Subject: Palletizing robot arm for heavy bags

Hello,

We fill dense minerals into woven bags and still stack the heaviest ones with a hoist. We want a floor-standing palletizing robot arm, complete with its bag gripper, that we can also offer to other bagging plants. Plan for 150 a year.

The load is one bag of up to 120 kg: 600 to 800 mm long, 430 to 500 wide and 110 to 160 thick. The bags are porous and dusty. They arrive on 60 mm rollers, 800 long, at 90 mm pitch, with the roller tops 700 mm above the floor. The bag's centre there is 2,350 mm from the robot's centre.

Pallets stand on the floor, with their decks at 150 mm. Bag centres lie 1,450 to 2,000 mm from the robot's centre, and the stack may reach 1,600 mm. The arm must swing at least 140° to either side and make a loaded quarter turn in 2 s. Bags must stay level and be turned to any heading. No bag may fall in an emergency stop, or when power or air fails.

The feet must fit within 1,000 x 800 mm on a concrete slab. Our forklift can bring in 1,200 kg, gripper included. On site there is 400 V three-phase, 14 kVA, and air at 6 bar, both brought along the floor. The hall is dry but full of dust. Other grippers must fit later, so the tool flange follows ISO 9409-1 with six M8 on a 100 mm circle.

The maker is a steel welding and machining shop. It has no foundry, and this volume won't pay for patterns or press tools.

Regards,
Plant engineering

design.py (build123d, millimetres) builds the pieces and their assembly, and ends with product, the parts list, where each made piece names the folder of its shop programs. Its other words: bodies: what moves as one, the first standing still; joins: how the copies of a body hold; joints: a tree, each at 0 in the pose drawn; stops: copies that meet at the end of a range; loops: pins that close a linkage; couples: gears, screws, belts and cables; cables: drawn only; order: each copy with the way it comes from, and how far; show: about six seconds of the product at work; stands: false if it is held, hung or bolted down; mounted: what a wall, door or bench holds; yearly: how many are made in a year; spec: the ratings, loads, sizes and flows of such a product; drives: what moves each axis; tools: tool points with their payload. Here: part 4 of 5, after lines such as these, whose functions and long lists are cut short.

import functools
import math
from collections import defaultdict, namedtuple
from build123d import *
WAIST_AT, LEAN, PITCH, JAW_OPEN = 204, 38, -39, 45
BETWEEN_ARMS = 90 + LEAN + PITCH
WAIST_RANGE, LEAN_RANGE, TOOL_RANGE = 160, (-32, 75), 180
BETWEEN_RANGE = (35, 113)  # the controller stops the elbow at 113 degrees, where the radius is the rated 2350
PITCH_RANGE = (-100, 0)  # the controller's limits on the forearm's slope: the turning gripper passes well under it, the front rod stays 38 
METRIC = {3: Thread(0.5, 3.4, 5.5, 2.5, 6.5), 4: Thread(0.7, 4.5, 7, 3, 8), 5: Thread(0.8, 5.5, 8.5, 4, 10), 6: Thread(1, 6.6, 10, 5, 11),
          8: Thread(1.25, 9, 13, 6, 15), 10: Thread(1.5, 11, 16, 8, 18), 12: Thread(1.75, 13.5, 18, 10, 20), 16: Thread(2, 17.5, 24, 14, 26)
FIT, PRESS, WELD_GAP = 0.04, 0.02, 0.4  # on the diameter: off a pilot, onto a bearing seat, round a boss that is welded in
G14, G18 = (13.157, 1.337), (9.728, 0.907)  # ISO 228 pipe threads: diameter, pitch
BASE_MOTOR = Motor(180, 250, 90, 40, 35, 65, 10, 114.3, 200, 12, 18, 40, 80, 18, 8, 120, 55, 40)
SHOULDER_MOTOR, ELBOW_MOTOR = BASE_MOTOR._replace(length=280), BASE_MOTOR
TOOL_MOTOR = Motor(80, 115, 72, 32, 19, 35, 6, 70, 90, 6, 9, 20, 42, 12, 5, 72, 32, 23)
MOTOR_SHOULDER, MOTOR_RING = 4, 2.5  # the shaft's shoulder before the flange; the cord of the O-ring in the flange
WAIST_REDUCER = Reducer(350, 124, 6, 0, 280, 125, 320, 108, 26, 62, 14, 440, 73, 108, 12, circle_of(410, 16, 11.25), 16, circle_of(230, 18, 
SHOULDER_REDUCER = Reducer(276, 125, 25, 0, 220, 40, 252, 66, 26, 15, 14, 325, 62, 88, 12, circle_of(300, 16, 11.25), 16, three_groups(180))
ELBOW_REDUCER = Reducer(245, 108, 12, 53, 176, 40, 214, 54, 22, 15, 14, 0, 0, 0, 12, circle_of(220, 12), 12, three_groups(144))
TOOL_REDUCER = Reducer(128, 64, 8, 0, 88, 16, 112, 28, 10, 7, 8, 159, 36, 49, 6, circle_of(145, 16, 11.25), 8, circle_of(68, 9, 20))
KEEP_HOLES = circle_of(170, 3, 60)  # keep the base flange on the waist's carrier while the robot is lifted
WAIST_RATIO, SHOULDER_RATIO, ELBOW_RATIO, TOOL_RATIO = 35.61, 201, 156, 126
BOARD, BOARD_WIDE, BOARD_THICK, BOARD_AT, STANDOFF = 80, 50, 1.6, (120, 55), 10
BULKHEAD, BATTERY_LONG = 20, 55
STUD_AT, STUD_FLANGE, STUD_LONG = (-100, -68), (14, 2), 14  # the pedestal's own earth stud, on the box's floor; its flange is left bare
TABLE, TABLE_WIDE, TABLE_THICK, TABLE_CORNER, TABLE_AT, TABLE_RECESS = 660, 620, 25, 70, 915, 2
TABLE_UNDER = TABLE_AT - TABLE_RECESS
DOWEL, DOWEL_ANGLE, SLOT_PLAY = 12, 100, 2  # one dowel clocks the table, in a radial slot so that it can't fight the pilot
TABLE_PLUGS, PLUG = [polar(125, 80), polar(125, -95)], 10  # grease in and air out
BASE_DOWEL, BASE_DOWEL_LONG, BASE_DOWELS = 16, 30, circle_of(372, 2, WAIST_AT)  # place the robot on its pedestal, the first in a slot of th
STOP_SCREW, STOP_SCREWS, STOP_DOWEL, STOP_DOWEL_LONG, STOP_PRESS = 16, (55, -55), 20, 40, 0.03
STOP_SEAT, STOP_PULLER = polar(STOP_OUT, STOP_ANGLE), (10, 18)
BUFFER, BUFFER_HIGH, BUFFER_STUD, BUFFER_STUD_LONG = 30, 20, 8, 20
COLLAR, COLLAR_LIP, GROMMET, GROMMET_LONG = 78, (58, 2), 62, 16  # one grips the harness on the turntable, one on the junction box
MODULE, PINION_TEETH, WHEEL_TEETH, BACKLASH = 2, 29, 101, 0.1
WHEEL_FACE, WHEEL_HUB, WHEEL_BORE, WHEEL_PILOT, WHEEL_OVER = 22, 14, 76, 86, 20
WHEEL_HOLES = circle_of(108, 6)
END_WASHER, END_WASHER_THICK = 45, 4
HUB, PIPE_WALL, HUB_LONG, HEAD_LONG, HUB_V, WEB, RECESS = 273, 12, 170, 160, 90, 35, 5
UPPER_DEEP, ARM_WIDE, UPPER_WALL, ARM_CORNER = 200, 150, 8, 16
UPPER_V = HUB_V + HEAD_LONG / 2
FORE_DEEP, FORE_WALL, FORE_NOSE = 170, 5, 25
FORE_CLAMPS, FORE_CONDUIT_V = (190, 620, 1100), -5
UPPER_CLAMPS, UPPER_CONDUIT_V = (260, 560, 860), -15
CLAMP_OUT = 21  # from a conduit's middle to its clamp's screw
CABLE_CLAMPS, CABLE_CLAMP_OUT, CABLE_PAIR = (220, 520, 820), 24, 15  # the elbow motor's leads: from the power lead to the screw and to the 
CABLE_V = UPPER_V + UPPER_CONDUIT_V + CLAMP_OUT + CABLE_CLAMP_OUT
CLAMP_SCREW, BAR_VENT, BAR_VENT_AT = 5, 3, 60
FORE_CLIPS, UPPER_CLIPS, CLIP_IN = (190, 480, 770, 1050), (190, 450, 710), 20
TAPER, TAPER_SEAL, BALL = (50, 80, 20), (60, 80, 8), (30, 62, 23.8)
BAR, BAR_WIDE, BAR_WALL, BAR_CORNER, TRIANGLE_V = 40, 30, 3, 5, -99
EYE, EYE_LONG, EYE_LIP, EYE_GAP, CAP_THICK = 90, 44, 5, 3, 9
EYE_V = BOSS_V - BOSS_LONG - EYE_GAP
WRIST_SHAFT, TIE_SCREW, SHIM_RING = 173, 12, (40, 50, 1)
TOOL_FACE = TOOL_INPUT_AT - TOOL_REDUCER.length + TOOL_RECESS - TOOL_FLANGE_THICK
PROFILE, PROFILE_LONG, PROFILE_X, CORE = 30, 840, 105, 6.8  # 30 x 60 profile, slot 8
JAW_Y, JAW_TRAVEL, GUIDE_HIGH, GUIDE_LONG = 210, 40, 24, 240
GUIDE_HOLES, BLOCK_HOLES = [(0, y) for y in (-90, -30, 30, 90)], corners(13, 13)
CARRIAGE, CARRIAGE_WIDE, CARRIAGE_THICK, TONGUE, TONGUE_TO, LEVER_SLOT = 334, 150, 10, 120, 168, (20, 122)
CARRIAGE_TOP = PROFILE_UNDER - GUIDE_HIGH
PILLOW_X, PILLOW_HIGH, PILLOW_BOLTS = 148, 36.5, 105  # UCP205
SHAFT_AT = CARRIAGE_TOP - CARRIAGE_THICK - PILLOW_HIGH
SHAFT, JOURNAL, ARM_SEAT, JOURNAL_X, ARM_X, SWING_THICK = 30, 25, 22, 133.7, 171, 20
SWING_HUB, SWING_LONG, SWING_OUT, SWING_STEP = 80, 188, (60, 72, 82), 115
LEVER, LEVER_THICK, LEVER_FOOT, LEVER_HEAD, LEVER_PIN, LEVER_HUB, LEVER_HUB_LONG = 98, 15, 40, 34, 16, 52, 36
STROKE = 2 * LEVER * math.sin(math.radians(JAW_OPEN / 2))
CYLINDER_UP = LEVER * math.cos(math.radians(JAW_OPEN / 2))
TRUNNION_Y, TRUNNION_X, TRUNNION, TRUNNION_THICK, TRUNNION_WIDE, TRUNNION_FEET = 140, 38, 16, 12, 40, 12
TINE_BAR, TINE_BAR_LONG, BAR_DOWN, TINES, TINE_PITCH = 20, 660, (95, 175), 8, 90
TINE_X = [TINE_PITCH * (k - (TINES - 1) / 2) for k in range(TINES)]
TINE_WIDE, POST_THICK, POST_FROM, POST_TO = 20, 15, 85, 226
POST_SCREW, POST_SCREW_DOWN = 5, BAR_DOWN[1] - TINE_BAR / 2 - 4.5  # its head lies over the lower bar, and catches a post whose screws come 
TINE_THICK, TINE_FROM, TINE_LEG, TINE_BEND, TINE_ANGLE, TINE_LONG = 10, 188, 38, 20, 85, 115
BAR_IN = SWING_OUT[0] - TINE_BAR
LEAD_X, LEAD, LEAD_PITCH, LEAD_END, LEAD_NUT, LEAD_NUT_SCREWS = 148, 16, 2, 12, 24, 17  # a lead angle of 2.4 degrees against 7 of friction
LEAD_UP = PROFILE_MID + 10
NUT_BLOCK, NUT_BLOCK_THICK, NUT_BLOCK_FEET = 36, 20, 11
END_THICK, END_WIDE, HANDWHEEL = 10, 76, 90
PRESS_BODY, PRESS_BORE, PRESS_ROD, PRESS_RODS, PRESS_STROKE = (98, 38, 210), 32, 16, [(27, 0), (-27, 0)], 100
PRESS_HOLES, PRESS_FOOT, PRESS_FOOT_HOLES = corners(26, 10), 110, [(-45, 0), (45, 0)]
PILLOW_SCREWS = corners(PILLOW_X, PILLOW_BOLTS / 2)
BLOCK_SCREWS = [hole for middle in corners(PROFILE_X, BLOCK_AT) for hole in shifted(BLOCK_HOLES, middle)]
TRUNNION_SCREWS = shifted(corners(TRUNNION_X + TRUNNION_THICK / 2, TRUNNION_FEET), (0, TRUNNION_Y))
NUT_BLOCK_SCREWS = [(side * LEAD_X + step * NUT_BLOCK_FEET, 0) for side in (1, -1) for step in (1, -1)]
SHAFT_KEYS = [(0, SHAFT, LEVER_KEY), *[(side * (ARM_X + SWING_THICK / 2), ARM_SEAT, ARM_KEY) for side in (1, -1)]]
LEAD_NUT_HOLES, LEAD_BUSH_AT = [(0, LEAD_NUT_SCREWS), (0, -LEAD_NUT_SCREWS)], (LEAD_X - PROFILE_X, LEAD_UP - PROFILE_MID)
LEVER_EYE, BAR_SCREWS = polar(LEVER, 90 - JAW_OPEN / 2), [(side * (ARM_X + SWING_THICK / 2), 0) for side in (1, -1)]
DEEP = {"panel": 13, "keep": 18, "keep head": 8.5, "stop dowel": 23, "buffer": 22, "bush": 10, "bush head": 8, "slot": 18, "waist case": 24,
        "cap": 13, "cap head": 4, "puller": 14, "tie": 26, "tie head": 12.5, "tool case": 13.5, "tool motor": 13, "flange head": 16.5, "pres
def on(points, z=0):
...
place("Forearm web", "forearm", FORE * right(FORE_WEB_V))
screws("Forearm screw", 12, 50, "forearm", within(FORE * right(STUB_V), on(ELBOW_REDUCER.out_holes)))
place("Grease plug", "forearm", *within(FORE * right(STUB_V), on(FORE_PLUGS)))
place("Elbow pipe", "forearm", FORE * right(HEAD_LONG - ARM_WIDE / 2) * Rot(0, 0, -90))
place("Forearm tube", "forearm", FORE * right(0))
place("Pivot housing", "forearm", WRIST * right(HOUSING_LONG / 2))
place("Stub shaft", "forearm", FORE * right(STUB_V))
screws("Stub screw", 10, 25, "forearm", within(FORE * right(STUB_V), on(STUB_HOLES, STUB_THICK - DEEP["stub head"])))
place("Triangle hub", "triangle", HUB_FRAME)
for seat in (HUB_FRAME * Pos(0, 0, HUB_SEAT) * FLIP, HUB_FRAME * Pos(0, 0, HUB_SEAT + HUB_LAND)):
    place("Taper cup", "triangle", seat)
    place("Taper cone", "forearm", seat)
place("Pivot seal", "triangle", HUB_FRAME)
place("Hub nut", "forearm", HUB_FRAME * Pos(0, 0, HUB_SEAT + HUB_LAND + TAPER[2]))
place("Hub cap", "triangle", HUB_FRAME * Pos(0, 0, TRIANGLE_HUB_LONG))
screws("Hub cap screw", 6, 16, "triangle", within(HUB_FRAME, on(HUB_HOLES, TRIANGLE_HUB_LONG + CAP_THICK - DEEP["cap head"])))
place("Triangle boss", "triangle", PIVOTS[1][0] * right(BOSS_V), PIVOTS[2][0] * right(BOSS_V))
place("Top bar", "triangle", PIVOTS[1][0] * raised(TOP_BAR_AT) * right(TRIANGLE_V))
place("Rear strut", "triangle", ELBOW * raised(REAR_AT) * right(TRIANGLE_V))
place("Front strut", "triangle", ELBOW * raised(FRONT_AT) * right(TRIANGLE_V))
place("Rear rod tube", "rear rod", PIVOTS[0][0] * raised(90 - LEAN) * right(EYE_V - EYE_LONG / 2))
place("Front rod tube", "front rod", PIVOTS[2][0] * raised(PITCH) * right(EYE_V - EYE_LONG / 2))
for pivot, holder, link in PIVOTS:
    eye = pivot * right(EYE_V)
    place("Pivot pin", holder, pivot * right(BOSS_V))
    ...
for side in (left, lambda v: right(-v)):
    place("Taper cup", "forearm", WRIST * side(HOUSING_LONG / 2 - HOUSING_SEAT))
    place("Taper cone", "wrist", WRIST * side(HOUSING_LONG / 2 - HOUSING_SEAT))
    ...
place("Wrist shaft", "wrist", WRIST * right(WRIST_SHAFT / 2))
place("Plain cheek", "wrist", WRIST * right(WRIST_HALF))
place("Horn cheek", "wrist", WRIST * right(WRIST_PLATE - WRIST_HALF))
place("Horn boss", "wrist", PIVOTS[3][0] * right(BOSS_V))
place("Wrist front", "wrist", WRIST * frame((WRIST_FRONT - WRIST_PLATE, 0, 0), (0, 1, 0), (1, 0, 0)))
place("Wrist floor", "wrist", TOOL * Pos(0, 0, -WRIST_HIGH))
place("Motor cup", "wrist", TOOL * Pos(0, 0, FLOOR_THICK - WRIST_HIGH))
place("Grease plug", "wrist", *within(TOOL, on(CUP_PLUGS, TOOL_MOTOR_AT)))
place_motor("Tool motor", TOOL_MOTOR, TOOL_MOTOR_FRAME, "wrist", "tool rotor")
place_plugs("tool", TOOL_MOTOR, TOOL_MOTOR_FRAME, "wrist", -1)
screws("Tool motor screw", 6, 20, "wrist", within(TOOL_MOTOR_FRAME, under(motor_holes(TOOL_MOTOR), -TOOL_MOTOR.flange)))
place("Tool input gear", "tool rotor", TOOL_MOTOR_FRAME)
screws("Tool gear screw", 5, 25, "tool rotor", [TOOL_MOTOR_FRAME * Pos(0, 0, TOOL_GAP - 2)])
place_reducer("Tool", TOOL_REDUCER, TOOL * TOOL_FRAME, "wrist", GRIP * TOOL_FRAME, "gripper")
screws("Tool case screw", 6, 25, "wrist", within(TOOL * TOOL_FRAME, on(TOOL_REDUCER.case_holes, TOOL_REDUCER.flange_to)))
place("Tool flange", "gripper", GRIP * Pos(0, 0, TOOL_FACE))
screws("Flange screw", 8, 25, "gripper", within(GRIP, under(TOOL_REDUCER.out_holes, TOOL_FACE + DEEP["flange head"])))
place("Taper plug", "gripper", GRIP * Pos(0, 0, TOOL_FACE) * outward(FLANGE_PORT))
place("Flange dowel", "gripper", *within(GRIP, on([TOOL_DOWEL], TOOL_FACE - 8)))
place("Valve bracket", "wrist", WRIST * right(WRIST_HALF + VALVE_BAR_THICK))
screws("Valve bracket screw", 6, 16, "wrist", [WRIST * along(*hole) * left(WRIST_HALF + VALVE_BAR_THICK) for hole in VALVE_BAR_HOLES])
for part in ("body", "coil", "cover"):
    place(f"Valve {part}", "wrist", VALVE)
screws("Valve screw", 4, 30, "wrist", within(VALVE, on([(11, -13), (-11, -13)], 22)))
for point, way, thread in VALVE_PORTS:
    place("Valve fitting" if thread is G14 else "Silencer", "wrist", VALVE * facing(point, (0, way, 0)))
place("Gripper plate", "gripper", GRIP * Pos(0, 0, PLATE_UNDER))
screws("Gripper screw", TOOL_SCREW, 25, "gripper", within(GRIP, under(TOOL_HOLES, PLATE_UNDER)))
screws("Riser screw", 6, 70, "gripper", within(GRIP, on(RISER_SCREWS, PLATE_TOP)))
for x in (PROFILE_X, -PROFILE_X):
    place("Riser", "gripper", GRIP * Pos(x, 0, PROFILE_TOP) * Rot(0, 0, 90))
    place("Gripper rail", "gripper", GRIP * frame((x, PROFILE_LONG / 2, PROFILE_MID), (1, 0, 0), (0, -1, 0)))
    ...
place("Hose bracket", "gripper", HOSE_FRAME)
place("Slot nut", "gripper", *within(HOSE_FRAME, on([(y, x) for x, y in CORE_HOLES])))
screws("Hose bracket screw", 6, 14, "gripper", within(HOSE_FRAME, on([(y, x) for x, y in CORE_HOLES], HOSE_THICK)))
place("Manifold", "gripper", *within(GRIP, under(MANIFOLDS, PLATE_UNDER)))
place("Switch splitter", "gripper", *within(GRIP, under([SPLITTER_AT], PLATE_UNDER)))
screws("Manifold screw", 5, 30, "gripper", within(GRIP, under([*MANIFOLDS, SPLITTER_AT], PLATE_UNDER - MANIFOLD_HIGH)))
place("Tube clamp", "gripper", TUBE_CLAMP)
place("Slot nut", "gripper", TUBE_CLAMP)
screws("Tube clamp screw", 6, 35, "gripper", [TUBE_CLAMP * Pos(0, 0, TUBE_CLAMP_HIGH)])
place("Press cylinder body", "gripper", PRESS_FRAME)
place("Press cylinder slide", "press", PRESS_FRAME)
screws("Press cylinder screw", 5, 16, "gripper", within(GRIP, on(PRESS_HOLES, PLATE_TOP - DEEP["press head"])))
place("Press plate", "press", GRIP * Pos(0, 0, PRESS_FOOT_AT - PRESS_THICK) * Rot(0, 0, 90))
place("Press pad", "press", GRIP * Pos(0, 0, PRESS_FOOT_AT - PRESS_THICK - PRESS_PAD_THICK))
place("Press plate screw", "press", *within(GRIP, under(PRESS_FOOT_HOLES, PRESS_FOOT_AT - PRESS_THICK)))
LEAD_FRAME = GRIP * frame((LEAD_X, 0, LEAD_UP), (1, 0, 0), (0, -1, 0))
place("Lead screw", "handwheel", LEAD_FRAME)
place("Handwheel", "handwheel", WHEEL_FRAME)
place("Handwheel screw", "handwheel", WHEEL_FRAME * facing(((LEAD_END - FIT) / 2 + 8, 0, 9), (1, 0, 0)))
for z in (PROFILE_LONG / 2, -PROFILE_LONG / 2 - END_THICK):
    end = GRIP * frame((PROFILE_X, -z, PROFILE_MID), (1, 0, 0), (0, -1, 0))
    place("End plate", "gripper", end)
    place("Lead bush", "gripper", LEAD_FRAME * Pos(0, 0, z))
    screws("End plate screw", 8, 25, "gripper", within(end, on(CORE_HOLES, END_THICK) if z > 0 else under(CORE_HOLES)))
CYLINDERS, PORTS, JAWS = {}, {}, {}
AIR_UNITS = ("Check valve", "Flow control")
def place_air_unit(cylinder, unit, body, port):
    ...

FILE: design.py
for (name, side), sign in zip(SIDES.items(), (1, -1)):
    carriage, jaw, barrel, piston = (f"{name} {part}" for part in ("carriage", "jaw", "cylinder", "piston"))
    bed = side * Pos(0, JAW_Y, CARRIAGE_TOP - CARRIAGE_THICK)
    place("Carriage", carriage, bed)
    screws("Guide block screw", 4, 16, carriage, within(bed, under(BLOCK_SCREWS)))
    nut = GRIP * frame((LEAD_X, sign * (JAW_Y + NUT_BLOCK_THICK / 2), LEAD_UP), (sign, 0, 0), (0, -sign, 0))
    place("Nut block", carriage, nut)
    place("Lead nut", carriage, nut * Pos(0, 0, NUT_BLOCK_THICK))
    screws("Lead nut screw", 4, 12, carriage, within(nut, on(LEAD_NUT_HOLES, NUT_BLOCK_THICK + 5)))
    screws("Nut block screw", 5, 16, carriage, within(bed, under([hole for hole in NUT_BLOCK_SCREWS if hole[0] * sign > 0], DEEP["block head"])))
    CYLINDERS[name] = cylinder = side * Pos(0, JAW_Y + TRUNNION_Y, SHAFT_AT + CYLINDER_UP) * Rot(90, 0, 0)
    for x in (TRUNNION_X, -TRUNNION_X - TRUNNION_THICK):
        bearing = side * frame((x, JAW_Y + TRUNNION_Y, SHAFT_AT + CYLINDER_UP), (0, 1, 0), (1, 0, 0))
        place("Trunnion block", carriage, bearing)
        place("Trunnion bush", carriage, bearing)
    screws("Trunnion screw", 6, 20, carriage, within(bed, under(TRUNNION_SCREWS)))
    place("Jaw cylinder body", barrel, cylinder)
    place("Jaw cylinder rod", piston, cylinder)
    place("Clevis", piston, cylinder * Pos(0, 0, CLEVIS_PIN))
    place("Clevis bolt", piston, cylinder * facing((16, 0, CLEVIS_PIN), (1, 0, 0)))
    place("Clevis nut", piston, cylinder * facing((-16, 0, CLEVIS_PIN), (-1, 0, 0)))
    place("Jaw switch", barrel, cylinder * Pos(0, 0, SWITCH_AT))
    for unit, z in zip(AIR_UNITS, CYLINDER_PORTS):
        place_air_unit(name, unit, barrel, cylinder * Pos(0, 39, z) * Rot(-90, 0, 0))
    for way in (1, -1):
        pillow = bed * frame((way * PILLOW_X, 0, 0), (0, -way, 0), (0, 0, -1))
        place("Pillow block housing", carriage, pillow)
        place("Pillow block ring", jaw, pillow)
        place("Pillow set screw", jaw, pillow * Pos(0, -16.6, PILLOW_HIGH + (JOURNAL - PRESS) / 2 + 5))
    place("Pillow washer", carriage, *within(bed, under(PILLOW_SCREWS, -15)))
    screws("Pillow screw", 10, 40, carriage, within(bed, under(PILLOW_SCREWS, -17)))
    place("Pillow nut", carriage, *within(bed, on(PILLOW_SCREWS, CARRIAGE_THICK)))
    JAWS[name] = swung = side * Pos(0, JAW_Y, SHAFT_AT) * Rot(JAW_OPEN, 0, 0)
    shaft = swung * frame((0, 0, 0), (0, 1, 0), (1, 0, 0))
    place("Jaw shaft", jaw, shaft)
    for z, d, key in SHAFT_KEYS:
        place("Arm key" if z else "Lever key", jaw, shaft * frame((d / 2 - key[3], 0, z), (0, 0, 1), (1, 0, 0)))
    place("Lever hub", jaw, shaft * Pos(0, 0, -LEVER_HUB_LONG / 2))
    place("Jaw lever", jaw, shaft * Pos(0, 0, -LEVER_THICK / 2) * Rot(0, 0, 90 - JAW_OPEN / 2))
    place("Lever bush", jaw, shaft * Pos(*LEVER_EYE, -LEVER_THICK / 2))
    place("Lever set screw", jaw, shaft * facing((0, -(SHAFT - FIT) / 2 - 10, 0), (0, -1, 0)))
    place("Swing arm", jaw, shaft * Pos(0, 0, ARM_X), shaft * Pos(0, 0, -ARM_X - SWING_THICK))
    for end in (shaft * Pos(0, 0, ARM_X + SWING_THICK), shaft * Pos(0, 0, -ARM_X - SWING_THICK) * FLIP):
        place("End washer", jaw, end)
        screws("End screw", 8, 16, jaw, [end * Pos(0, 0, END_WASHER_THICK)])
    for screw, length, out, down in zip(("Upper bar screw", "Lower bar screw"), (40, 30), SWING_OUT[:0:-1], BAR_DOWN):
        place("Tine bar", jaw, swung * Pos(0, BAR_IN + TINE_BAR / 2, -down) * Rot(-90, 0, 0))
        screws(screw, 8, length, jaw, [swung * facing((way * (ARM_X + SWING_THICK / 2), out, -down), (0, 1, 0)) for way in (1, -1)])
    for x in TINE_X:
        place("Tine post", jaw, swung * frame((x, BAR_IN - POST_THICK, 0), (0, 0, -1), (0, 1, 0)))
        place("Tine", jaw, swung * frame((x, BAR_IN + TINE_THICK / 2, -TINE_FROM), (0, 1, 0), (1, 0, 0)))
        screws("Tine screw", 6, 35, jaw, [swung * facing((x, BAR_IN - POST_THICK, -down), (0, -1, 0)) for down in BAR_DOWN])
        screws("Post screw", POST_SCREW, 10, jaw, [swung * facing((x, BAR_IN, -POST_SCREW_DOWN), (0, 1, 0))])
for unit, z, turn in zip(AIR_UNITS, PRESS_PORTS, (1, -1)):
    place_air_unit("press", unit, "gripper", PRESS_FRAME * frame((0, PRESS_BODY[1] / 2, z), (0, 0, turn), (0, 1, 0)))

# Clips of the light strip, clamps and ties of the leads
RIM_UP = TABLE_UNDER + TABLE_THICK / 2
RIM_CLIPS = [((TABLE / 2, v), (1, 0)) for v in (-170, 170)] + [((u, TABLE_WIDE / 2), (0, 1)) for u in (240, 0, -240)] + [((-TABLE / 2, 170), (-1, 0))]
place("Strip clip", "turret", *[TURRET * frame((*point, RIM_UP), (-way[1], way[0], 0), (*way, 0)) for point, way in RIM_CLIPS])
place("Strip clip", "upper arm", *[UPPER * along(x, UPPER_DEEP / 2 - CLIP_IN) * left(UPPER_V + ARM_WIDE / 2) for x in UPPER_CLIPS])
place("Strip clip", "forearm", *[FORE * along(x, FORE_DEEP / 2 - CLIP_IN) * left(ARM_WIDE / 2) for x in FORE_CLIPS])
for body, clamps in (("upper arm", [UPPER * Pos(x, UPPER_V + UPPER_CONDUIT_V, UPPER_DEEP / 2) for x in UPPER_CLAMPS]),
                     ("forearm", [FORE * Pos(x, FORE_CONDUIT_V, FORE_DEEP / 2) for x in FORE_CLAMPS])):
    place("Conduit clamp", body, *clamps)
    screws("Clamp screw", CLAMP_SCREW, 8, body, [clamp * Pos(0, CLAMP_OUT, 1.5) for clamp in clamps])
place("Cable clamp", "upper arm", *[UPPER * Pos(x, CABLE_V, UPPER_DEEP / 2) for x in CABLE_CLAMPS])
screws("Clamp screw", CLAMP_SCREW, 8, "upper arm", [clamp * Pos(0, -CABLE_CLAMP_OUT, 1.5) for _, clamp in PLACES["Cable clamp"]])


def on_lead(base, middle, heading):
    """x runs along the lead, z as nearly up as it can."""
    x = Vector(heading).normalized()
    return base * frame(middle, x, Vector(0, 0, 1) - x * x.Z)


place("Cable tie", "upper arm", *[on_lead(ELBOW, *tie) for tie in (((-120, 300, 115), (0.7, -0.45, 0.55)), ((-55, 225, 147), (0.5, -0.85, 0.15)), ((5, 125, 155), (0.55, -0.8, -0.05)))])
HOSE_TIE = on_lead(GRIP, (-262, 20, -148), (0.1, 1, 0))
place("Hose tie", "wrist", HOSE_TIE)
COUPLERS = {kind: WRIST * frame(start, (0, 0, 1), (1, 0, 0)) for kind, start in (("power", (60, 103, 100)), ("encoder", (90, 103, 126)))}
place("Power coupler", "wrist", COUPLERS["power"])
place("Lead coupler", "wrist", COUPLERS["encoder"])


# ---- The product
YELLOW, BLACK, STEEL, ALUMINIUM, RED, IVORY = "#f2a900 paint", "black paint", "bright steel", "anodised aluminium", "#c0281e paint", "#e4e2cf paint"
S235, S355, C45, CRMO, ALU = "mild steel S235", "structural steel S355", "steel C45", "alloy steel 42CrMo4", "aluminium 6061-T6"
PIECES = {}


def made(material, finish, *names):
    PIECES.update({name: {"folder": name.lower().replace(" ", "_"), "material": material, "finish": finish} for name in names})


def bought(name, what, finish="blackened steel", material="steel C45", grams=None, threads=None):
    PIECES[name] = {"bought": what, "finish": finish, "material": material, **({"grams": round(grams, 1)} if grams else {}), **({"threads": threads} if threads else {})}


def thread(male, d, start, end, pitch=None):
    return {"male": male, "d": d, "pitch": pitch or METRIC[d].pitch, "from": list(start), "to": list(end)}


def holes(d, points, start, end):
    return [thread(False, d, (x, y, start), (x, y, end)) for x, y in points]


made(S235, BLACK, "Leg", "Cross rail", "Box wall", "Box floor", "Connector panel")
made(S355, BLACK, "Foot plate", "Top plate", "Stop pin")
made(S235, YELLOW, "Long skirt", "Short skirt", "Motor pad", "Fin", "Fin cap", "Horn lug", "Cable tab", "Hub diaphragm", "Plain cheek", "Horn cheek", "Wrist front", "Wrist floor", "Wrist cover")
made(S355, YELLOW, "Base flange", "Base ring", "Turntable", "Column", "Drum", "Drum ring", "Drum web", "Horn boss", "Hub pipe", "Elbow pipe", "Shoulder web", "Head web", "Forearm web", "Upper arm tube",
     "Forearm tube", "Pivot housing", "Triangle hub", "Triangle boss", "Top bar", "Rear strut", "Front strut", "Rear rod tube", "Front rod tube", "Rod eye", "Motor cup",
     "Valve bracket", "Hose bracket", "Harness collar", "Stop dog")
PIECES["Panel collar"] = {**PIECES["Harness collar"], "finish": BLACK}
made(ALU, BLACK, "Motor adapter")
made(C45, YELLOW, "Hub cap", "Eye cap", "Wrist cap")
made(CRMO, YELLOW, "Pivot pin")
made(CRMO, STEEL, "Stub shaft", "Wrist shaft")
made(C45, STEEL, "Cable sleeve", "Pin spacer")
made(C45, "nickel", "Tool flange", "Jaw shaft")
made(S235, "zinc steel", "End washer", "Wrist shim")
made("case-hardening steel 16MnCr5", "ground steel", "Centre gear", "Waist pinion")
made(ALU, ALUMINIUM, "Gripper plate", "Riser", "Carriage", "Trunnion block", "Nut block", "End plate", "Tine bar")
made("aluminium 6063-T6", ALUMINIUM, "Gripper rail")
made("aluminium 5052-H32", ALUMINIUM, "Press plate")
made(S355, RED, "Swing arm")
made(S355, "zinc steel", "Jaw lever", "Lever hub")
made(S355, IVORY, "Tine post", "Tine")
made("FR4", "green", "Battery board")
made("acetal (POM)", "black plastic", "Sleeve bush")
made("rubber EPDM", "black rubber", "Panel gasket", "Press pad")

# Socket screws are class 12.9. Screws and nuts are set with thread locker; the plugs and the flat joints of the grease rooms with liquid gasket
PAINTED_OVER = ("Table screw", "Waist case screw", "Shoulder case screw", "Upper arm screw", "Forearm screw", "Stub screw", "Hub cap screw", "Eye cap screw", "Wrist cap screw")
PLATED = ("Valve bracket screw", "Valve screw", "Tine screw", "Earth screw")
for name, (d, length) in SCREWS.items():
    PIECES[name] = {"bought": f"ISO4762 M{d}x{length}", "finish": YELLOW if name in PAINTED_OVER else "zinc steel" if name in PLATED else "blackened steel"}
for name, what in (("Press plate screw", "ISO7380 M8x12"), ("Handwheel screw", "ISO4026 M5x8"), ("Pillow set screw", "ISO4026 M5x5"), ("Lever set screw", "ISO4026 M6x10"),
                   ("Pillow nut", "ISO4032 M10"), ("Clevis nut", "ISO4032 M12"), ("Earth nut", "ISO4032 M6"), ("Pillow washer", "ISO7089 M10"), ("Table dowel", f"ISO2338 {DOWEL}x32"), ("Flange dowel", "ISO2338 8x20"),
                   ("Base dowel", f"ISO2338 {BASE_DOWEL}x{BASE_DOWEL_LONG}")):
    PIECES[name] = {"bought": what, "finish": "zinc steel" if name == "Earth nut" else "blackened steel"}

PLUG_PITCH = dict(zip(PLUG_NAMES, (1.5, 1, 1.5)))
MOTOR_PARTS = {"housing": (0.24, BLACK, "aluminium"), "stator": (0.38, "copper", "steel and copper"), "rotor": (0.24, STEEL, "steel C45"), "bearing": (0.012, STEEL, "bearing steel 100Cr6"),
               "brake": (0.1, "blackened steel", "steel and copper"), "encoder": (0.006, "green plastic", "PC"), "cover": (0.01, BLACK, "aluminium"), "seal": (0.001, "black rubber", "rubber FKM")}
for name, m, grams, rating in (("Base motor", BASE_MOTOR, 28000, "5.5 kW, 35 N m, 87 peak, 3000 rpm at most, brake 50 N m"),
                               ("Shoulder motor", SHOULDER_MOTOR, 34000, "7.5 kW, 48 N m, 119 peak, 3000 rpm at most, brake 72 N m"),
                               ("Elbow motor", ELBOW_MOTOR, 28000, "5.5 kW, 35 N m, 87 peak, 3000 rpm at most, brake 50 N m"),
                               ("Tool motor", TOOL_MOTOR, 2700, "1 kW, 3.2 N m, 9.6 peak, 5000 rpm at most, brake 3.2 N m")):
    (power, (px, _, pz)), (signal, (sx, _, sz)) = motor_sockets(m)
    threads = {"rotor": holes(m.end_screw, [(0, 0)], m.shaft_length, m.shaft_length - 20), "housing": [thread(True, power, (px - 20, 0, pz), (px - 6, 0, pz), PLUG_PITCH[power])],
               "cover": [thread(True, signal, (sx - 20, 0, sz), (sx - 6, 0, sz), PLUG_PITCH[signal])]}
    for part, (share, finish, material) in MOTOR_PARTS.items():
        bought(f"{name} {part}", f"AC servo motor, frame {m.frame}, 400 V, {rating}, with shaft oil seal, 24 V spring brake, thermal protector and 23-bit absolute encoder", finish, material, share * grams, threads.get(part))
    PIECES[f"{name} O-ring"] = {"bought": f"ORING {m.o_ring}x{MOTOR_RING}", "material": "rubber NBR", "finish": "black rubber"}
POWER_POLES, SIGNAL_POLES = "power, 5 poles and earth, 630 V", "signal, 8 poles, 60 V 3 A"
for (d, name), rating, grams in zip(PLUG_NAMES.items(), (f"{POWER_POLES} 70 A", f"{POWER_POLES} 20 A", SIGNAL_POLES), (260, 85, 35)):
    bought(name, f"keyed circular angle plug M{d} x {PLUG_PITCH[d]}, {rating}", BLACK, "aluminium", grams, [thread(False, d, (0, 0, 0), (0, 0, 12), PLUG_PITCH[d])])

REDUCER_PARTS = {"case": 0.33, "carrier": 0.38, "disc": 0.065, "crank": 0.02, "bearing": 0.042, "seal": 0.004}
for name, r, grams, finish, rating in (("Waist", WAIST_REDUCER, 80000, YELLOW, f"hollow, {WAIST_RATIO} to 1, 3136 N m, tipping 20 kN m"),
                                       ("Shoulder", SHOULDER_REDUCER, 50000, YELLOW, f"{SHOULDER_RATIO} to 1, 4900 N m at 15 rpm, 6000 at 7.5 rpm, 12250 peak"),
                                       ("Elbow", ELBOW_REDUCER, 34000, "blackened steel", f"{ELBOW_RATIO} to 1, 2500 N m at 15 rpm, 2800 at 10 rpm, 6250 peak"),
                                       ("Tool", TOOL_REDUCER, 6300, "blackened steel", f"{TOOL_RATIO} to 1, 412 N m, 1030 peak")):
    what = f"two-stage cycloidal reducer {r.flange or r.body} x {r.length + r.skirt}, {rating}"
    threads = {"carrier": holes(r.out_screw, r.out_holes, r.length, r.length - 2 * r.out_screw) + holes(8, KEEP_HOLES * (r is WAIST_REDUCER), r.length, r.length - DEEP["keep"]),
               "case": holes(r.case_screw, r.case_holes, -r.skirt, 26 - r.skirt) if r.skirt else None}
    for part, share in REDUCER_PARTS.items():
        bought(f"{name} reducer {part}", what, {"case": finish, "seal": "black rubber"}.get(part, "ground steel"), "rubber NBR" if part == "seal" else "bearing steel 100Cr6", share * grams, threads.get(part))
    if r is WAIST_REDUCER:
        bought("Waist reducer input gear", what, "ground steel", "case-hardening steel 16MnCr5", 1700, holes(8, WHEEL_HOLES, -WHEEL_OVER, 16 - WHEEL_OVER))
        bought("Waist reducer input bearing", what, "ground steel", "bearing steel 100Cr6", 310)
    else:
        bought(f"{name} input gear", what, "ground steel", "case-hardening steel 16MnCr5", 0.012 * grams)

bought("Anchor", "anchor bolt M20 with nut and washer", "zinc steel", grams=300)
bought("Taper cup", "taper roller bearing 32010, 50 x 80 x 20", "ground steel", "bearing steel 100Cr6", 130)
bought("Taper cone", "taper roller bearing 32010, 50 x 80 x 20", "ground steel", "bearing steel 100Cr6", 250)
bought("Eye bearing outer ring", "sealed double-row ball bearing 3206-2RS, 30 x 62 x 23.8", "ground steel", "bearing steel 100Cr6", 145)
bought("Eye bearing inner ring", "sealed double-row ball bearing 3206-2RS, 30 x 62 x 23.8", "ground steel", "bearing steel 100Cr6", 145)
for part in ("outer", "inner"):
    bought(f"Centre bearing {part} ring", "deep-groove ball bearing 61817, 85 x 110 x 13", "ground steel", "bearing steel 100Cr6", 135)
bought("Stop dowel", f"hardened dowel pin with internal thread ISO 8735 {STOP_DOWEL} x {STOP_DOWEL_LONG}", "ground steel", "bearing steel 100Cr6", 84, holes(STOP_PULLER[0], [(0, 0)], 0, STOP_PULLER[1]))
bought("Stop buffer", f"stop buffer {BUFFER} x {BUFFER_HIGH}, polyurethane on a steel plate with an M{BUFFER_STUD} stud", "black rubber", "TPU", 34,
       [thread(True, BUFFER_STUD, (0, 0, 0), (0, 0, -BUFFER_STUD_LONG))])
bought("Shim ring", "shim ring {} x {} x {}, steel, DIN 988".format(*SHIM_RING), STEEL, "steel DC01", 5.5)  # as a stack, picked in steps of 0.025
bought("Pivot seal", "rotary shaft seal 60 x 80 x 8, type A, nbr", "black rubber", "rubber NBR", 25)
bought("Sleeve seal", "rotary shaft seal 70 x 90 x 7, type A, nbr", "black rubber", "rubber NBR", 28)
bought("Hub nut", "self-locking slotted nut KMK10, M50 x 1.5", grams=180, threads=[thread(False, TAPER[0], (0, 0, 0), (0, 0, 14), 1.5)])
bought("Pin nut", "self-locking slotted nut KMK6, M30 x 1.5", grams=55, threads=[thread(False, BALL[0], (0, 0, 0), (0, 0, 9), 1.5)])
bought("Grease plug", "screw plug DIN908 M10x1, steel, hexagon socket 5", "zinc steel", grams=7, threads=[thread(True, PLUG, (0, 0, 0), (0, 0, -8), 1)])
bought("Taper plug", "taper screw plug DIN906 M10x1, steel, hexagon socket 5", "zinc steel", grams=4, threads=[thread(True, PLUG, (0, 0, 0), (0, 0, -8), 1)])
bought("Arm key", "parallel key DIN 6885 B 6 x 6 x 18", STEEL, grams=5)
bought("Lever key", "parallel key DIN 6885 B 8 x 7 x 28", STEEL, grams=12)
for name, size, grams in (("Lead bush", "12 x 14 x 10", 3), ("Lever bush", "16 x 18 x 15", 6), ("Trunnion bush", "16 x 18 x 12", 5)):
    bought(name, f"wrapped bush {size}, PTFE lined", "bronze", "phosphor bronze", grams)
bought("Slot nut", "slot nut, slot 8, M6", "zinc steel", grams=12, threads=holes(6, [(0, 0)], -2.2, -8.6))
bought("Guide nut", "slot nut, slot 8, M4", "zinc steel", grams=13, threads=holes(4, [(0, 0)], -2.2, -8.6))
bought("Guide rail", f"profile rail guide 15 x {GUIDE_LONG} with two blocks and end stops", STEEL, "bearing steel 100Cr6", 300)
bought("Guide block", f"profile rail guide 15 x {GUIDE_LONG} with two blocks and end stops", STEEL, "bearing steel 100Cr6", 150, holes(4, BLOCK_HOLES, GUIDE_HIGH, GUIDE_HIGH - 8))
bought("Lead screw", "lead screw Tr16 x 2, right and left hand, with two flanged nuts", STEEL, grams=1100)
bought("Lead nut", "lead screw Tr16 x 2, right and left hand, with two flanged nuts", "bronze", "phosphor bronze", 75)
bought("Handwheel", f"two-spoke handwheel {HANDWHEEL} with handle, bore {LEAD_END}", "black plastic", "bakelite", 140, [thread(False, 5, (14, 0, 9), (6, 0, 9))])
bought("Pillow block housing", "plummer bearing unit 205, cast housing, for a 25 mm shaft", BLACK, "cast iron", 715)
bought("Pillow block ring", "plummer bearing unit 205, cast housing, for a 25 mm shaft", STEEL, "bearing steel 100Cr6", 86, [thread(False, 5, (0, -16.6, PILLOW_HIGH + 16.8), (0, -16.6, PILLOW_HIGH + 12.5))])
JAW_CYLINDER = "round air cylinder 63 x 75 with front trunnion, 1870 N at 6 bar, rear end lock 2140 N, and a magnetic switch 24 V 0.1 A on a band clip"
bought("Jaw cylinder body", JAW_CYLINDER, ALUMINIUM, "aluminium", 1270, [thread(False, G14[0], (0, 39, z), (0, 30, z), G14[1]) for z in CYLINDER_PORTS])
bought("Jaw cylinder rod", JAW_CYLINDER, "chrome", grams=520, threads=[thread(True, 16, (0, 0, CLEVIS_PIN - CLEVIS_LONG), (0, 0, CLEVIS_PIN - 40), 1.5)])
bought("Jaw switch", JAW_CYLINDER, "black plastic", "PA6", 20)

bought("Clevis", "rod clevis M16 x 1.5, ISO 8140, slot 16, for a 16 mm bolt", "zinc steel", grams=290, threads=[thread(False, 16, (0, 0, -CLEVIS_LONG), (0, 0, -32), 1.5)])
bought("Clevis bolt", "fitted clevis bolt 16 x 32, M12", grams=98, threads=[thread(True, 12, (0, 0, -32), (0, 0, -46))])
for unit, what, grams in (("Flow control", "one-way flow control G1/4, tube 8, with a branch for tube 4", 38),
                          ("Check valve", "pilot-operated check valve G1/4 with one-way flow control and hand release, tube 8, pilot tube 4", 70)):
    bought(f"{unit} body", what, "black plastic", "PBT-GF30", grams, [thread(True, G14[0], (0, 0, 0), (0, 0, -7), G14[1]), thread(False, 6, (0, 14, 20), (0, 3, 20))])
    bought(f"{unit} knob", what, "brass", "brass C360", 25, [thread(True, 6, (0, 0, 0), (0, 0, -8))])
bought("Switch splitter", "two-way sensor distributor M8 to M12, 24 V 4 A", "black plastic", "PA6", 20)
bought("Tube clamp", "twin tube clamp DIN 3015-3, size 1, for two tubes 10, with cover plate", "black plastic", "PP", 35)
PRESS_CYLINDER = f"twin-piston guided air cylinder, two bores {PRESS_BORE} x {PRESS_STROKE}, 965 N at 6 bar"
bought("Press cylinder body", PRESS_CYLINDER, ALUMINIUM, "aluminium", 1550,
       holes(5, PRESS_HOLES, 0, 14) + [thread(False, G14[0], (0, PRESS_BODY[1] / 2, z), (0, PRESS_BODY[1] / 2 - 9, z), G14[1]) for z in PRESS_PORTS])
bought("Press cylinder slide", PRESS_CYLINDER, "chrome", grams=850, threads=holes(8, PRESS_FOOT_HOLES, PRESS_BODY[2] + 16, PRESS_BODY[2] + 4))
bought("Valve fitting", "push-in fitting G1/4, tube 10", "nickel", "brass C360", 24, [thread(True, G14[0], (0, 0, 0), (0, 0, -7), G14[1])])
bought("Air inlet", "push-in bulkhead union, tube 10", "nickel", "brass C360", 50, [thread(True, BULKHEAD, (0, 0, 0), (0, 0, -18), 1.5)])
for name in ("Air inlet nut", "Battery nut"):
    bought(name, "bulkhead nut M20 x 1.5", "nickel", "brass C360", 10, [thread(False, BULKHEAD, (0, 0, 0), (0, 0, 6), 1.5)])
bought("Silencer", "sintered silencer G1/8", "brass", "sintered bronze", 8, [thread(True, G18[0], (0, 0, 0), (0, 0, -6), G18[1])])
bought("Manifold", "push-in distributor, one tube 10 to three", "black plastic", "PBT-GF30", 25)
bought("Valve body", "five-port air valve 4V210-08, spring return, coil 24 V 3.6 W", "aluminium", "aluminium", 103, [thread(False, size[0], (x, y, z), (x, y - 10 * way, z), size[1]) for (x, y, z), way, size in VALVE_PORTS])
bought("Valve coil", "five-port air valve 4V210-08, spring return, coil 24 V 3.6 W", "black plastic", "PA6", 93)
bought("Valve cover", "five-port air valve 4V210-08, spring return, coil 24 V 3.6 W", "black plastic", "PA6", 5)
for name, poles in (("Power", "modules of 9 poles 70 A and 3 poles 16 A, and earth, 690 V"), ("Signal", "72 poles, 10 A")):
    bought(f"{name} socket", f"keyed heavy-duty connector 24B with latched side-entry hood, IP65, {poles}", BLACK, "aluminium", 340)
    bought(f"{name} hood", f"keyed heavy-duty connector 24B with latched side-entry hood, IP65, {poles}", BLACK, "aluminium", 380)
bought("Standoff", "hexagon standoff M3 x 10, male and female", "brass", "brass C360", 2, [thread(True, 3, (0, 0, 0), (0, 0, -5)), *holes(3, [(0, 0)], STANDOFF, STANDOFF - 6)])
bought("Battery", "sealed panel battery holder M20 with screw cap and primary cell ER14505, 3.6 V 2.4 Ah", "black plastic", "PA6", 40, [thread(True, BULKHEAD, (0, 0, 0), (0, 0, -18), 1.5)])
bought("Cable grommet", f"split cable grommet {GROMMET} x {GROMMET_LONG} with strain relief, for nine leads", "black rubber", "rubber NBR", 35)
bought("Earth lug", "crimp ring terminal lug, 10 mm2, for an M6 earth stud", "nickel", "copper", 2)
bought("Earth stud", "earthing weld stud M6 x 12 with a contact flange, steel 4.8, copper plated", "copper", "mild steel S235", 5, [thread(True, 6, (0, 0, STUD_LONG), (0, 0, STUD_FLANGE[1]))])
bought("Earth lock washer", "serrated lock washer 6.4, DIN 6798 A", "zinc steel", "spring steel", 0.5)
bought("Strip clip", "self-adhesive cable clip 20 x 20", "white plastic", "PA6", 2)
bought("Conduit clamp", "steel P-clip 24 mm, M5", "zinc steel", "steel DC01", 12)
bought("Cable clamp", "steel twin P-clip 16 and 8 mm, M5", "zinc steel", "steel DC01", 12)
bought("Cable tie", "cable tie 4.8 x 200, nylon, drawn up round a conduit 24 and a lead 9", "white plastic", "PA6", 1.5)
bought("Hose tie", "cable tie 2.5 x 100, nylon, drawn up round two tubes 10", "black plastic", "PA6", 0.3)
bought("Power coupler", f"keyed circular cable coupler M23, plug and socket, {POWER_POLES} 20 A", "nickel", "zinc", 130)
bought("Lead coupler", f"keyed circular cable coupler M16, plug and socket, {SIGNAL_POLES}", "nickel", "brass C360", 55)


def every(*names):
    return [f"{name}-{k + 1}" for name in names for k in range(len(PLACES[name]))]


def of(body, *names):
    return [f"{name}-{k + 1}" for name in names for k, (carrier, _) in enumerate(PLACES[name]) if carrier == body]


def some(name, *numbers):
    return [f"{name}-{k}" for k in numbers]


def point(base, x=0, y=0, z=0):
    return [round(v, 3) for v in (base * Pos(x, y, z)).position]


def way(base, x, y, z):
    return [round(v, 6) for v in ((base * Pos(x, y, z)).position - base.position).normalized()]


UP, DOWN, EAST, WEST, NORTH, SOUTH = [0, 0, 1], [0, 0, -1], [1, 0, 0], [-1, 0, 0], [0, 1, 0], [0, -1, 0]
LEFT, RIGHT, OUT, BACK = way(TURRET, 0, 1, 0), way(TURRET, 0, -1, 0), way(TURRET, 1, 0, 0), way(TURRET, -1, 0, 0)
bodies = {"base": []}
for name, places in PLACES.items():
    for k, (body, _) in enumerate(places):
        bodies.setdefault(body, []).append(f"{name}-{k + 1}")


def joined(how, first, others):
    return [[first, other, how] for other in others]


def paired(how, firsts, seconds):
    return [[a, b, how] for a, b in zip(firsts, seconds, strict=True)]


joins = [  # the welds' beads are not drawn
    *paired("weld", every("Leg"), every("Foot plate")), *joined("weld", "Top plate-1", every("Leg") + some("Cross rail", 5, 6, 7, 8)),
    *[[f"Cross rail-{k + 1}", f"Leg-{(k + step) % 4 + 1}", "weld"] for k in range(8) for step in (0, 1)],
    *joined("weld", "Box wall-1", ["Box floor-1", "Cross rail-3"]), ["Box floor-1", "Earth stud-1", "weld"], ["Connector panel-1", "Panel collar-1", "weld"],
    *joined("weld", "Turntable-1", every("Long skirt", "Short skirt", "Stop dog", "Harness collar", "Column", "Fin")),
    *joined("weld", "Drum-1", every("Drum ring", "Drum web", "Column", "Fin")), *joined("weld", "Column-1", every("Drum ring", "Cable tab", "Fin")),
    *joined("weld", "Fin cap-1", ["Fin-1", "Horn lug-1"]), ["Horn lug-1", "Horn boss-1", "weld"],
    *joined("weld", "Hub pipe-1", every("Shoulder web", "Hub diaphragm", "Upper arm tube")), *joined("weld", "Elbow pipe-1", every("Head web", "Upper arm tube")),
    *joined("weld", "Elbow pipe-2", every("Forearm web", "Forearm tube")), ["Forearm tube-1", "Pivot housing-1", "weld"],
    *joined("weld", "Triangle hub-1", every("Rear strut", "Front strut")), *joined("weld", "Top bar-1", every("Triangle boss", "Rear strut", "Front strut")),
    *paired("weld", every("Rear strut", "Front strut"), every("Triangle boss")),
    *joined("weld", "Rear rod tube-1", some("Rod eye", 1, 2)), *joined("weld", "Front rod tube-1", some("Rod eye", 3, 4)),
    *joined("weld", "Wrist floor-1", every("Motor cup", "Plain cheek", "Horn cheek", "Wrist front")), *joined("weld", "Wrist front-1", every("Plain cheek", "Horn cheek")),
    ["Horn cheek-1", "Horn boss-2", "weld"], *paired("weld", every("Tine", "Jaw lever"), every("Tine post", "Lever hub")),
    ["Cable sleeve-1", "Base flange-1", "press"], *paired("press", every("Cable grommet"), every("Panel collar", "Harness collar")),
    *joined("press", "Top plate-1", every("Base dowel", "Stop dowel")), ["Centre bearing inner ring-1", "Centre gear-1", "press"],
    ["Sleeve seal-1", "Turntable-1", "press"], *joined("press", "Base ring-1", every("Table dowel")), ["Flange dowel-1", "Tool flange-1", "press"],
    *joined("press", "Triangle hub-1", of("triangle", "Taper cup", "Pivot seal")), *joined("press", "Pivot housing-1", of("forearm", "Taper cup", "Pivot seal")),
    *joined("press", "Stub shaft-1", of("forearm", "Taper cone")),
    *paired("press", every("Pivot pin"), ["Horn boss-1", "Triangle boss-1", "Triangle boss-2", "Horn boss-2"]),
    *paired("press", every("Eye bearing outer ring", "Eye bearing inner ring"), every("Rod eye", "Pivot pin")),
    *paired("press", every("Lead bush", "Lever bush", "Trunnion bush"), every("End plate", "Jaw lever", "Trunnion block")),
    *paired("clamp", every("Jaw switch"), every("Jaw cylinder body")), ["Press pad-1", "Press plate-1", "glue"],
    *[[strip, link, "glue"] for body, link in (("turret", "Turntable-1"), ("upper arm", "Upper arm tube-1"), ("forearm", "Forearm tube-1")) for strip in of(body, "Strip clip")],
]


def hinge(name, on_body, moves, at, axis, span=None, **more):
    return {"name": name, "type": "hinge", "on": on_body, "moves": moves, "at": at, "axis": axis, **({"range": span} if span else {}), **more}


def slide(name, on_body, moves, at, axis, span):
    return {"name": name, "type": "slide", "on": on_body, "moves": moves, "at": at, "axis": axis, "range": span}


TURNS = JAW_TRAVEL / LEAD_PITCH
# Shoulder and elbow limit each other through PITCH_RANGE: the elbow folds before the upper arm may lean right back
FOLDED = PITCH_RANGE[1] + 90 + LEAN_RANGE[0] - BETWEEN_ARMS
joints = [
    hinge("waist", "base", "turret", [0, 0, TABLE_AT], UP, [-WAIST_RANGE, WAIST_RANGE]),
    hinge("shoulder", "turret", "upper arm", point(SHOULDER, y=HUB_V), LEFT, [limit - LEAN for limit in LEAN_RANGE], after={"elbow": FOLDED}),
    hinge("elbow", "upper arm", "forearm", point(ELBOW, y=HUB_V), RIGHT, [limit - BETWEEN_ARMS for limit in BETWEEN_RANGE]),
    hinge("wrist pivot", "forearm", "wrist", point(WRIST), LEFT),
    hinge("tool", "wrist", "gripper", point(GRIP, z=TOOL_FACE), UP, [-TOOL_RANGE, TOOL_RANGE]),
    hinge("triangle", "forearm", "triangle", point(ELBOW, y=TRIANGLE_V), LEFT),
    hinge("rear rod", "turret", "rear rod", point(PIVOTS[0][0], y=EYE_V - EYE_LONG / 2), LEFT),
    hinge("front rod", "triangle", "front rod", point(PIVOTS[2][0], y=EYE_V - EYE_LONG / 2), LEFT),
    hinge("centre gear", "turret", "centre gear", point(WHEEL), UP),
    hinge("waist rotor", "turret", "waist rotor", point(WAIST_MOTOR_FRAME), UP),
    hinge("shoulder rotor", "turret", "shoulder rotor", point(SHOULDER_MOTOR_FRAME), LEFT),
    hinge("elbow rotor", "upper arm", "elbow rotor", point(ELBOW_MOTOR_FRAME), RIGHT),
    hinge("tool rotor", "wrist", "tool rotor", point(TOOL_MOTOR_FRAME), UP),
    hinge("handwheel", "gripper", "handwheel", point(LEAD_FRAME), SOUTH, [-360 * TURNS, 360 * TURNS], holds_by=["Lead screw-1", "Lead nut-1"]),
    slide("press", "gripper", "press", point(PRESS_FRAME, z=PRESS_BODY[2]), DOWN, [0, PRESS_STROKE]),
]
loops = [{"between": ["rear rod", "triangle"], "at": point(PIVOTS[1][0], y=EYE_V - EYE_LONG / 2), "axis": LEFT},
         {"between": ["front rod", "wrist"], "at": point(PIVOTS[3][0], y=EYE_V - EYE_LONG / 2), "axis": LEFT}]
couples = [
    {"follows": "centre gear", "drive": "waist", "ratio": -WAIST_RATIO, "between": ["Waist reducer input gear-1", "Waist reducer crank-1"], "unit": True},
    {"follows": "waist rotor", "drive": "centre gear", "ratio": -WHEEL_TEETH / PINION_TEETH, "between": ["Waist pinion-1", "Centre gear-1"]},
    *[{"follows": f"{name.lower()} rotor", "drive": name.lower(), "ratio": ratio, "between": [f"{name} input gear-1", f"{name} reducer crank-1"], "unit": True}
      for name, ratio in (("Shoulder", SHOULDER_RATIO), ("Elbow", ELBOW_RATIO), ("Tool", TOOL_RATIO))],
]
# Rated: motor torque x ratio x 0.85, or the reducer's rating at the axis' mean speed where that is lower; speed is the top speed of a move.
drives = [
    {"joint": "waist", "by": ["Base motor stator-1", "Base motor rotor-1"], "rated": 3130, "peak": 7800, "speed": 100, "brake": True},
    {"joint": "shoulder", "by": ["Shoulder motor stator-1", "Shoulder motor rotor-1"], "rated": 6000, "peak": 12250, "speed": 80, "brake": True},
    {"joint": "elbow", "by": ["Elbow motor stator-1", "Elbow motor rotor-1"], "rated": 2800, "peak": 6250, "speed": 95, "brake": True},
    {"joint": "tool", "by": ["Tool motor stator-1", "Tool motor rotor-1"], "rated": 340, "peak": 1020, "speed": 180, "brake": True},
    {"joint": "press", "by": ["Press cylinder body-1", "Press cylinder slide-1"], "rated": 870, "peak": 965, "speed": 300},
]
stops = [{"joint": "press", "at": end, "between": ["Press cylinder slide-1", "Press cylinder body-1"]} for end in (0, PRESS_STROKE)]
for k, (name, side) in enumerate(SIDES.items(), 1):
    across = way(side, 1, 0, 0)
    joints += [slide(f"{name} spacing", "gripper", f"{name} carriage", point(side, 0, JAW_Y, CARRIAGE_TOP), way(side, 0, 1, 0), [-JAW_TRAVEL, JAW_TRAVEL]),
               hinge(f"{name} jaw", f"{name} carriage", f"{name} jaw", point(JAWS[name]), across),
               hinge(f"{name} trunnion", f"{name} carriage", f"{name} cylinder", point(CYLINDERS[name]), across),
               slide(f"{name} grip", f"{name} cylinder", f"{name} piston", point(CYLINDERS[name]), way(CYLINDERS[name], 0, 0, -1), [0, round(STROKE)])]
    loops.append({"between": [f"{name} piston", f"{name} jaw"], "at": point(CYLINDERS[name], z=CLEVIS_PIN), "axis": across})
    couples.append({"follows": f"{name} spacing", "drive": "handwheel", "ratio": LEAD_PITCH / 360, "between": [f"Lead nut-{k}", "Lead screw-1"], "unit": True})
    drives.append({"joint": f"{name} grip", "by": [f"Jaw cylinder body-{k}", f"Jaw cylinder rod-{k}"], "rated": 1680, "peak": 1870, "speed": 250})
    stops += [{"joint": f"{name} grip", "at": end, "between": [f"Jaw cylinder rod-{k}", f"Jaw cylinder body-{k}"]} for end in (0, round(STROKE))]
    outer, inner = (2 * k - 1, 2 * k) if name == "far" else (2 * k, 2 * k - 1)
    stops += [{"joint": f"{name} spacing", "at": end, "between": [f"Guide block-{n}", f"Guide rail-{k}"]} for end, n in ((-JAW_TRAVEL, inner), (JAW_TRAVEL, outer))]


# ---- Order of assembly
def frame_of(copy):
    name, number = copy.rsplit("-", 1)
    return PLACES[name][int(number) - 1][1]


def put(items, heading, travel):
    return [{"put": items, "from": heading, "travel": travel}]


def first(*items):
    return [{"put": list(items)}]


def fit(items, travel, heading=(0, 0, 1)):
    """Each goes in along a direction of its own frame; those that come the same way share a step."""
    steps = defaultdict(list)
    for item in items:
        steps[tuple(v + 0 for v in way(frame_of(item), *heading))].append(item)
    return [{"put": group, "from": list(toward), "travel": travel} for toward, group in steps.items()]


def tighten(items):
    return fit(items, SCREWS[items[0].rsplit("-", 1)[0]][1] + 30)


def sidle(items, lift, heading):
    """Straight up off its seat, then away to one side."""
    return [{"put": items, "path": [[0, 0, lift], [400 * v for v in heading]]}]


def aside(name, steps, heading, travel):
    return [{"group": name, "steps": steps}, *put([f"@{name}"], heading, travel)]


def motor_steps(name, power, encoder):
    return [*first(*every(*[f"{name} {part}" for part in MOTOR_PARTS])), *fit([f"{name} O-ring-1"], 80), *fit([power, encoder], 40)]


def reducer_parts(name):
    return every(*[f"{name} reducer {part}" for part in REDUCER_PARTS])


def bearing(k):
    return [f"Taper cup-{k}", f"Taper cone-{k}"]


def rod_steps(tube, eyes):
    rings = some("Eye bearing outer ring", *eyes) + some("Eye bearing inner ring", *eyes)
    return [*first(tube), *put(some("Rod eye", *eyes), RIGHT, 50), *put(rings, RIGHT, 50)]


def jaw_steps(k, name, side):
    jaw, carriage = f"{name} jaw", f"{name} carriage"
    inward = way(JAWS[name], 0, -1, 0)
    steps = [*first(f"Jaw shaft-{k}"), *fit(of(jaw, "Lever key"), 20),
             *aside(f"{name} lever", [*first(f"Lever hub-{k}"), *fit([f"Jaw lever-{k}"], 30, (1, 0, 0)), *fit(of(jaw, "Lever bush"), 20)], way(side, 1, 0, 0), 220),
             *fit(of(jaw, "Lever set screw"), 20)]
    for n in (2 * k - 1, 2 * k):
        steps += fit([f"Pillow block housing-{n}", f"Pillow block ring-{n}"], 80, (0, -1, 0))
    steps += [*fit(of(jaw, "Pillow set screw"), 25), *fit(of(jaw, "Arm key"), 20), *fit([f"Swing arm-{2 * k - 1}"], 30), *fit([f"Swing arm-{2 * k}"], 30, (0, 0, -1)),
              *fit(of(jaw, "End washer"), 20), *tighten(of(jaw, "End screw")), *put(of(jaw, "Tine bar"), inward, 30), *tighten(of(jaw, "Upper bar screw")), *tighten(of(jaw, "Lower bar screw")),
              *aside(f"{name} tines", [*first(*of(jaw, "Tine post")), *put(of(jaw, "Tine"), way(JAWS[name], 0, 1, 0), 30)], way(JAWS[name], 0, 0, -1), 160), *tighten(of(jaw, "Tine screw")),
              *tighten(of(jaw, "Post screw"))]
    return [*aside(jaw, steps, DOWN, 200), *fit(of(carriage, "Pillow washer"), 30), *tighten(of(carriage, "Pillow screw")),
            *[step for nut in of(carriage, "Pillow nut") for step in sidle([nut], 16, EAST if frame_of(nut).position.X > GRIP.position.X else WEST)],
            *fit([f"Clevis bolt-{k}"], 52), *fit([f"Clevis nut-{k}"], 20)]


def carriage_steps(k, name, side):
    carriage = f"{name} carriage"
    cylinder = [*first(f"Jaw cylinder body-{k}", f"Jaw cylinder rod-{k}", f"Jaw switch-{k}"), *fit([f"Clevis-{k}"], 30)]
    for n, across, unit in ((2 * k - 1, 1, "Check valve"), (2 * k, -1, "Flow control")):
        cylinder += put([f"{unit} body-{k}", f"{unit} knob-{k}"], UP, 20)
        cylinder += aside(f"trunnion block {n}", [*first(f"Trunnion block-{n}"), *fit([f"Trunnion bush-{n}"], 20)], way(side, across, 0, 0), 20)
    steps = [*first(f"Carriage-{k}"), *aside(f"{name} cylinder", cylinder, UP, 30), *tighten(of(carriage, "Trunnion screw"))]
    return [*aside(carriage, steps, DOWN, 150), *tighten(of(carriage, "Guide block screw"))]


pedestal = [*first(*every("Foot plate")), *put(every("Leg"), UP, 30), *fit(some("Cross rail", 1, 2, 3, 4), 120, (0, 1, 0)),
            *aside("box", [*first("Box floor-1"), *put(["Earth stud-1"], UP, 30), *put(["Box wall-1"], UP, 30)], UP, 120),
            *aside("top frame", [*first("Top plate-1"), *put(some("Cross rail", 5, 7), DOWN, 30), *put(some("Cross rail", 6, 8), DOWN, 100)], UP, 120), *put(every("Base dowel", "Stop dowel"), UP, 40),
            *put(["Stop pin-1"], UP, 40), *tighten(every("Stop screw")), *put(["Earth lug-2"], UP, 100), *put(["Earth lock washer-2"], UP, 100), *put(["Earth nut-2"], UP, 100)]
panel = [*first("Connector panel-1"), *put(["Panel collar-1"], UP, 30), *put(["Cable grommet-1"], UP, 30), *put(every("Standoff"), DOWN, 30), *put(["Battery board-1"], DOWN, 30),
         *tighten(every("Board screw")), *put(["Earth lock washer-1"], DOWN, 30), *put(["Earth lug-1"], DOWN, 30), *tighten(every("Earth screw")), *fit(["Earth nut-1"], 30),
         *fit(every("Air inlet", "Battery"), 80), *fit(every("Air inlet nut", "Battery nut"), 80), *put(every("Power socket", "Signal socket"), UP, 40), *tighten(every("Socket screw"))]
turntable = [*first("Turntable-1"), *put(["Stop dog-1"], DOWN, 30), *put(every("Long skirt"), DOWN, 30), *put(every("Short skirt"), DOWN, 60), *put(["Harness collar-1"], UP, 30), *put(["Column-1"], UP, 30),
             *put(["Cable tab-1"], LEFT, 30), *aside("drum", [*first("Drum-1"), *put(["Drum web-1"], RIGHT, 100), *put(["Drum ring-1"], LEFT, 30)], UP, 200), *put(["Fin-1"], BACK, 300),
             *put(["Fin cap-1"], UP, 80), *put(["Horn lug-1"], UP, 30), *put(["Horn boss-1"], RIGHT, 50), *put(["Pivot pin-1"], LEFT, 100), *put(["Sleeve seal-1"], DOWN, 80), *put(["Cable grommet-2"], UP, 30),
             *[{"put": [buffer], "path": [[25 * v for v in way(frame_of(buffer), 0, 0, 1)], [0, 0, -100]]} for buffer in every("Stop buffer")]]
base_flange = [*first("Base flange-1"), *put(["Cable sleeve-1"], DOWN, 230), *put(["Sleeve bush-1"], DOWN, 30), *tighten(every("Bush screw")), *fit(of("base", "Grease plug"), 30)]
waist_reducer = [*first(*reducer_parts("Waist"), *every("Waist reducer input gear", "Waist reducer input bearing")),
                 *put(["Centre gear-1"], UP, 30), *tighten(every("Centre gear screw")), *put(every("Centre bearing inner ring", "Centre bearing outer ring"), UP, 30)]
# The ring goes on the table first. It then guides the reducer for 60 mm before the centre bearing meets its seat
turret = [*turntable, *aside("base ring", [*first("Base ring-1"), *fit(every("Table dowel"), 30)], DOWN, 80),
          *sidle(every("Table screw")[:6] + ["Grease plug-2"], 60, LEFT), *sidle(every("Table screw")[6:11] + ["Grease plug-3"], 60, RIGHT), *tighten(every("Table screw")[11:]),
          *aside("waist reducer", waist_reducer, DOWN, 200), *tighten(every("Waist case screw")), *aside("base flange", base_flange, DOWN, 230), *tighten(every("Base flange screw"))]
waist_motor = [*motor_steps("Base motor", "Large plug-1", "Small plug-1"), *put(["Waist pinion-1"], DOWN, 80), *fit(["End washer-1"], 20), *tighten(["End screw-1"])]
shoulder_motor = [*motor_steps("Shoulder motor", "Large plug-2", "Small plug-2"), *fit(["Shoulder input gear-1"], 80), *tighten(["Input gear screw-1"])]
elbow_motor = [*motor_steps("Elbow motor", "Large plug-3", "Small plug-3"), *fit(["Elbow input gear-1"], 80), *tighten(["Elbow gear screw-1"]),
               *aside("adapter", [*first("Motor adapter-1"), *fit(["Taper plug-1"], 20)], RIGHT, 170)]
tool_motor = [*motor_steps("Tool motor", "Power plug-1", "Small plug-4"), *fit(["Tool input gear-1"], 50), *tighten(["Tool gear screw-1"])]
upper_arm = [*first("Upper arm tube-1"), *put(["Hub pipe-1", "Elbow pipe-1"], LEFT, 180), *put(["Shoulder web-1"], RIGHT, 70), *put(["Hub diaphragm-1"], LEFT, 90), *put(["Head web-1"], LEFT, 100)]
forearm = [*first("Forearm tube-1"), *put(["Elbow pipe-2", "Pivot housing-1"], LEFT, 180), *put(["Forearm web-1"], RIGHT, 100),
           *put(bearing(3), LEFT, 50), *put(bearing(4), RIGHT, 50), *put(["Pivot seal-2"], LEFT, 20), *put(["Pivot seal-3"], RIGHT, 20)]

triangle = [*first("Triangle hub-1"), *put(every("Rear strut", "Front strut"), RIGHT, 70), *put(["Top bar-1"], RIGHT, 50), *put(every("Triangle boss"), RIGHT, 50),
            *put(some("Pivot pin", 2, 3), LEFT, 100), *put(bearing(1), LEFT, 50), *put(["Pivot seal-1"], LEFT, 20)]
wrist = [*first("Wrist floor-1"), *put(["Motor cup-1"], UP, 30), *put(["Plain cheek-1"], LEFT, 30), *put(["Horn cheek-1"], RIGHT, 30), *put(["Wrist front-1"], OUT, 30),
         *put(["Horn boss-2"], RIGHT, 50), *put(["Pivot pin-4"], LEFT, 100), *put(reducer_parts("Tool"), DOWN, 70), *tighten(every("Tool case screw")), *fit(of("wrist", "Grease plug"), 60),
         *aside("tool motor", tool_motor, UP, 300), *tighten(every("Tool motor screw")), *put(["Tool flange-1"], DOWN, 30), *tighten(every("Flange screw")), *put(["Flange dowel-1"], DOWN, 30),
         *fit(["Taper plug-2"], 60)]
valve = [*first("Valve bracket-1"), *aside("valve", [*first(*every("Valve body", "Valve coil", "Valve cover")), *fit(every("Silencer"), 30), *fit(every("Valve fitting"), 30)], LEFT, 30),
         *tighten(every("Valve screw"))]
gripper = [*first("Gripper plate-1"), *put(every("Press cylinder body", "Press cylinder slide"), DOWN, 30), *tighten(every("Press cylinder screw")),
           *put(every("Manifold", "Switch splitter", "Riser"), DOWN, 60), *tighten(every("Manifold screw")),
           *aside("rails", [*first(*every("Gripper rail")), *put(every("Slot nut", "Guide nut"), NORTH, PROFILE_LONG)], DOWN, 200), *tighten(every("Riser screw")),
           *fit(every("Hose bracket"), 30), *tighten(every("Hose bracket screw")), *fit(every("Tube clamp"), 80), *tighten(every("Tube clamp screw")), *put(every("Guide rail", "Guide block"), DOWN, 30),
           *tighten(every("Guide screw")[0::4] + every("Guide screw")[3::4]),
           {**tighten(every("Guide screw")[1::4] + every("Guide screw")[2::4])[0], "aside": {copy: [0, 30 * (-1) ** n, 0] for n, copy in enumerate(every("Guide block"))}}]  # the blocks run apart
for k, (name, side) in enumerate(SIDES.items(), 1):
    gripper += carriage_steps(k, name, side)
gripper += [*aside("lead screw", [*first(*every("Lead screw", "Lead nut")), *fit(every("Nut block"), 270, (0, 0, -1)), *tighten(every("Lead nut screw"))], EAST, 60), *tighten(every("Nut block screw")),
            *aside("near end plate", [*first("End plate-1"), *fit(["Lead bush-1"], 20)], SOUTH, 50), *aside("far end plate", [*first("End plate-2"), *fit(["Lead bush-2"], 20)], NORTH, 50),
            *tighten(every("End plate screw")), *fit(every("Handwheel"), 40), *fit(every("Handwheel screw"), 20)]
for k, (name, side) in enumerate(SIDES.items(), 1):
    gripper += jaw_steps(k, name, side)
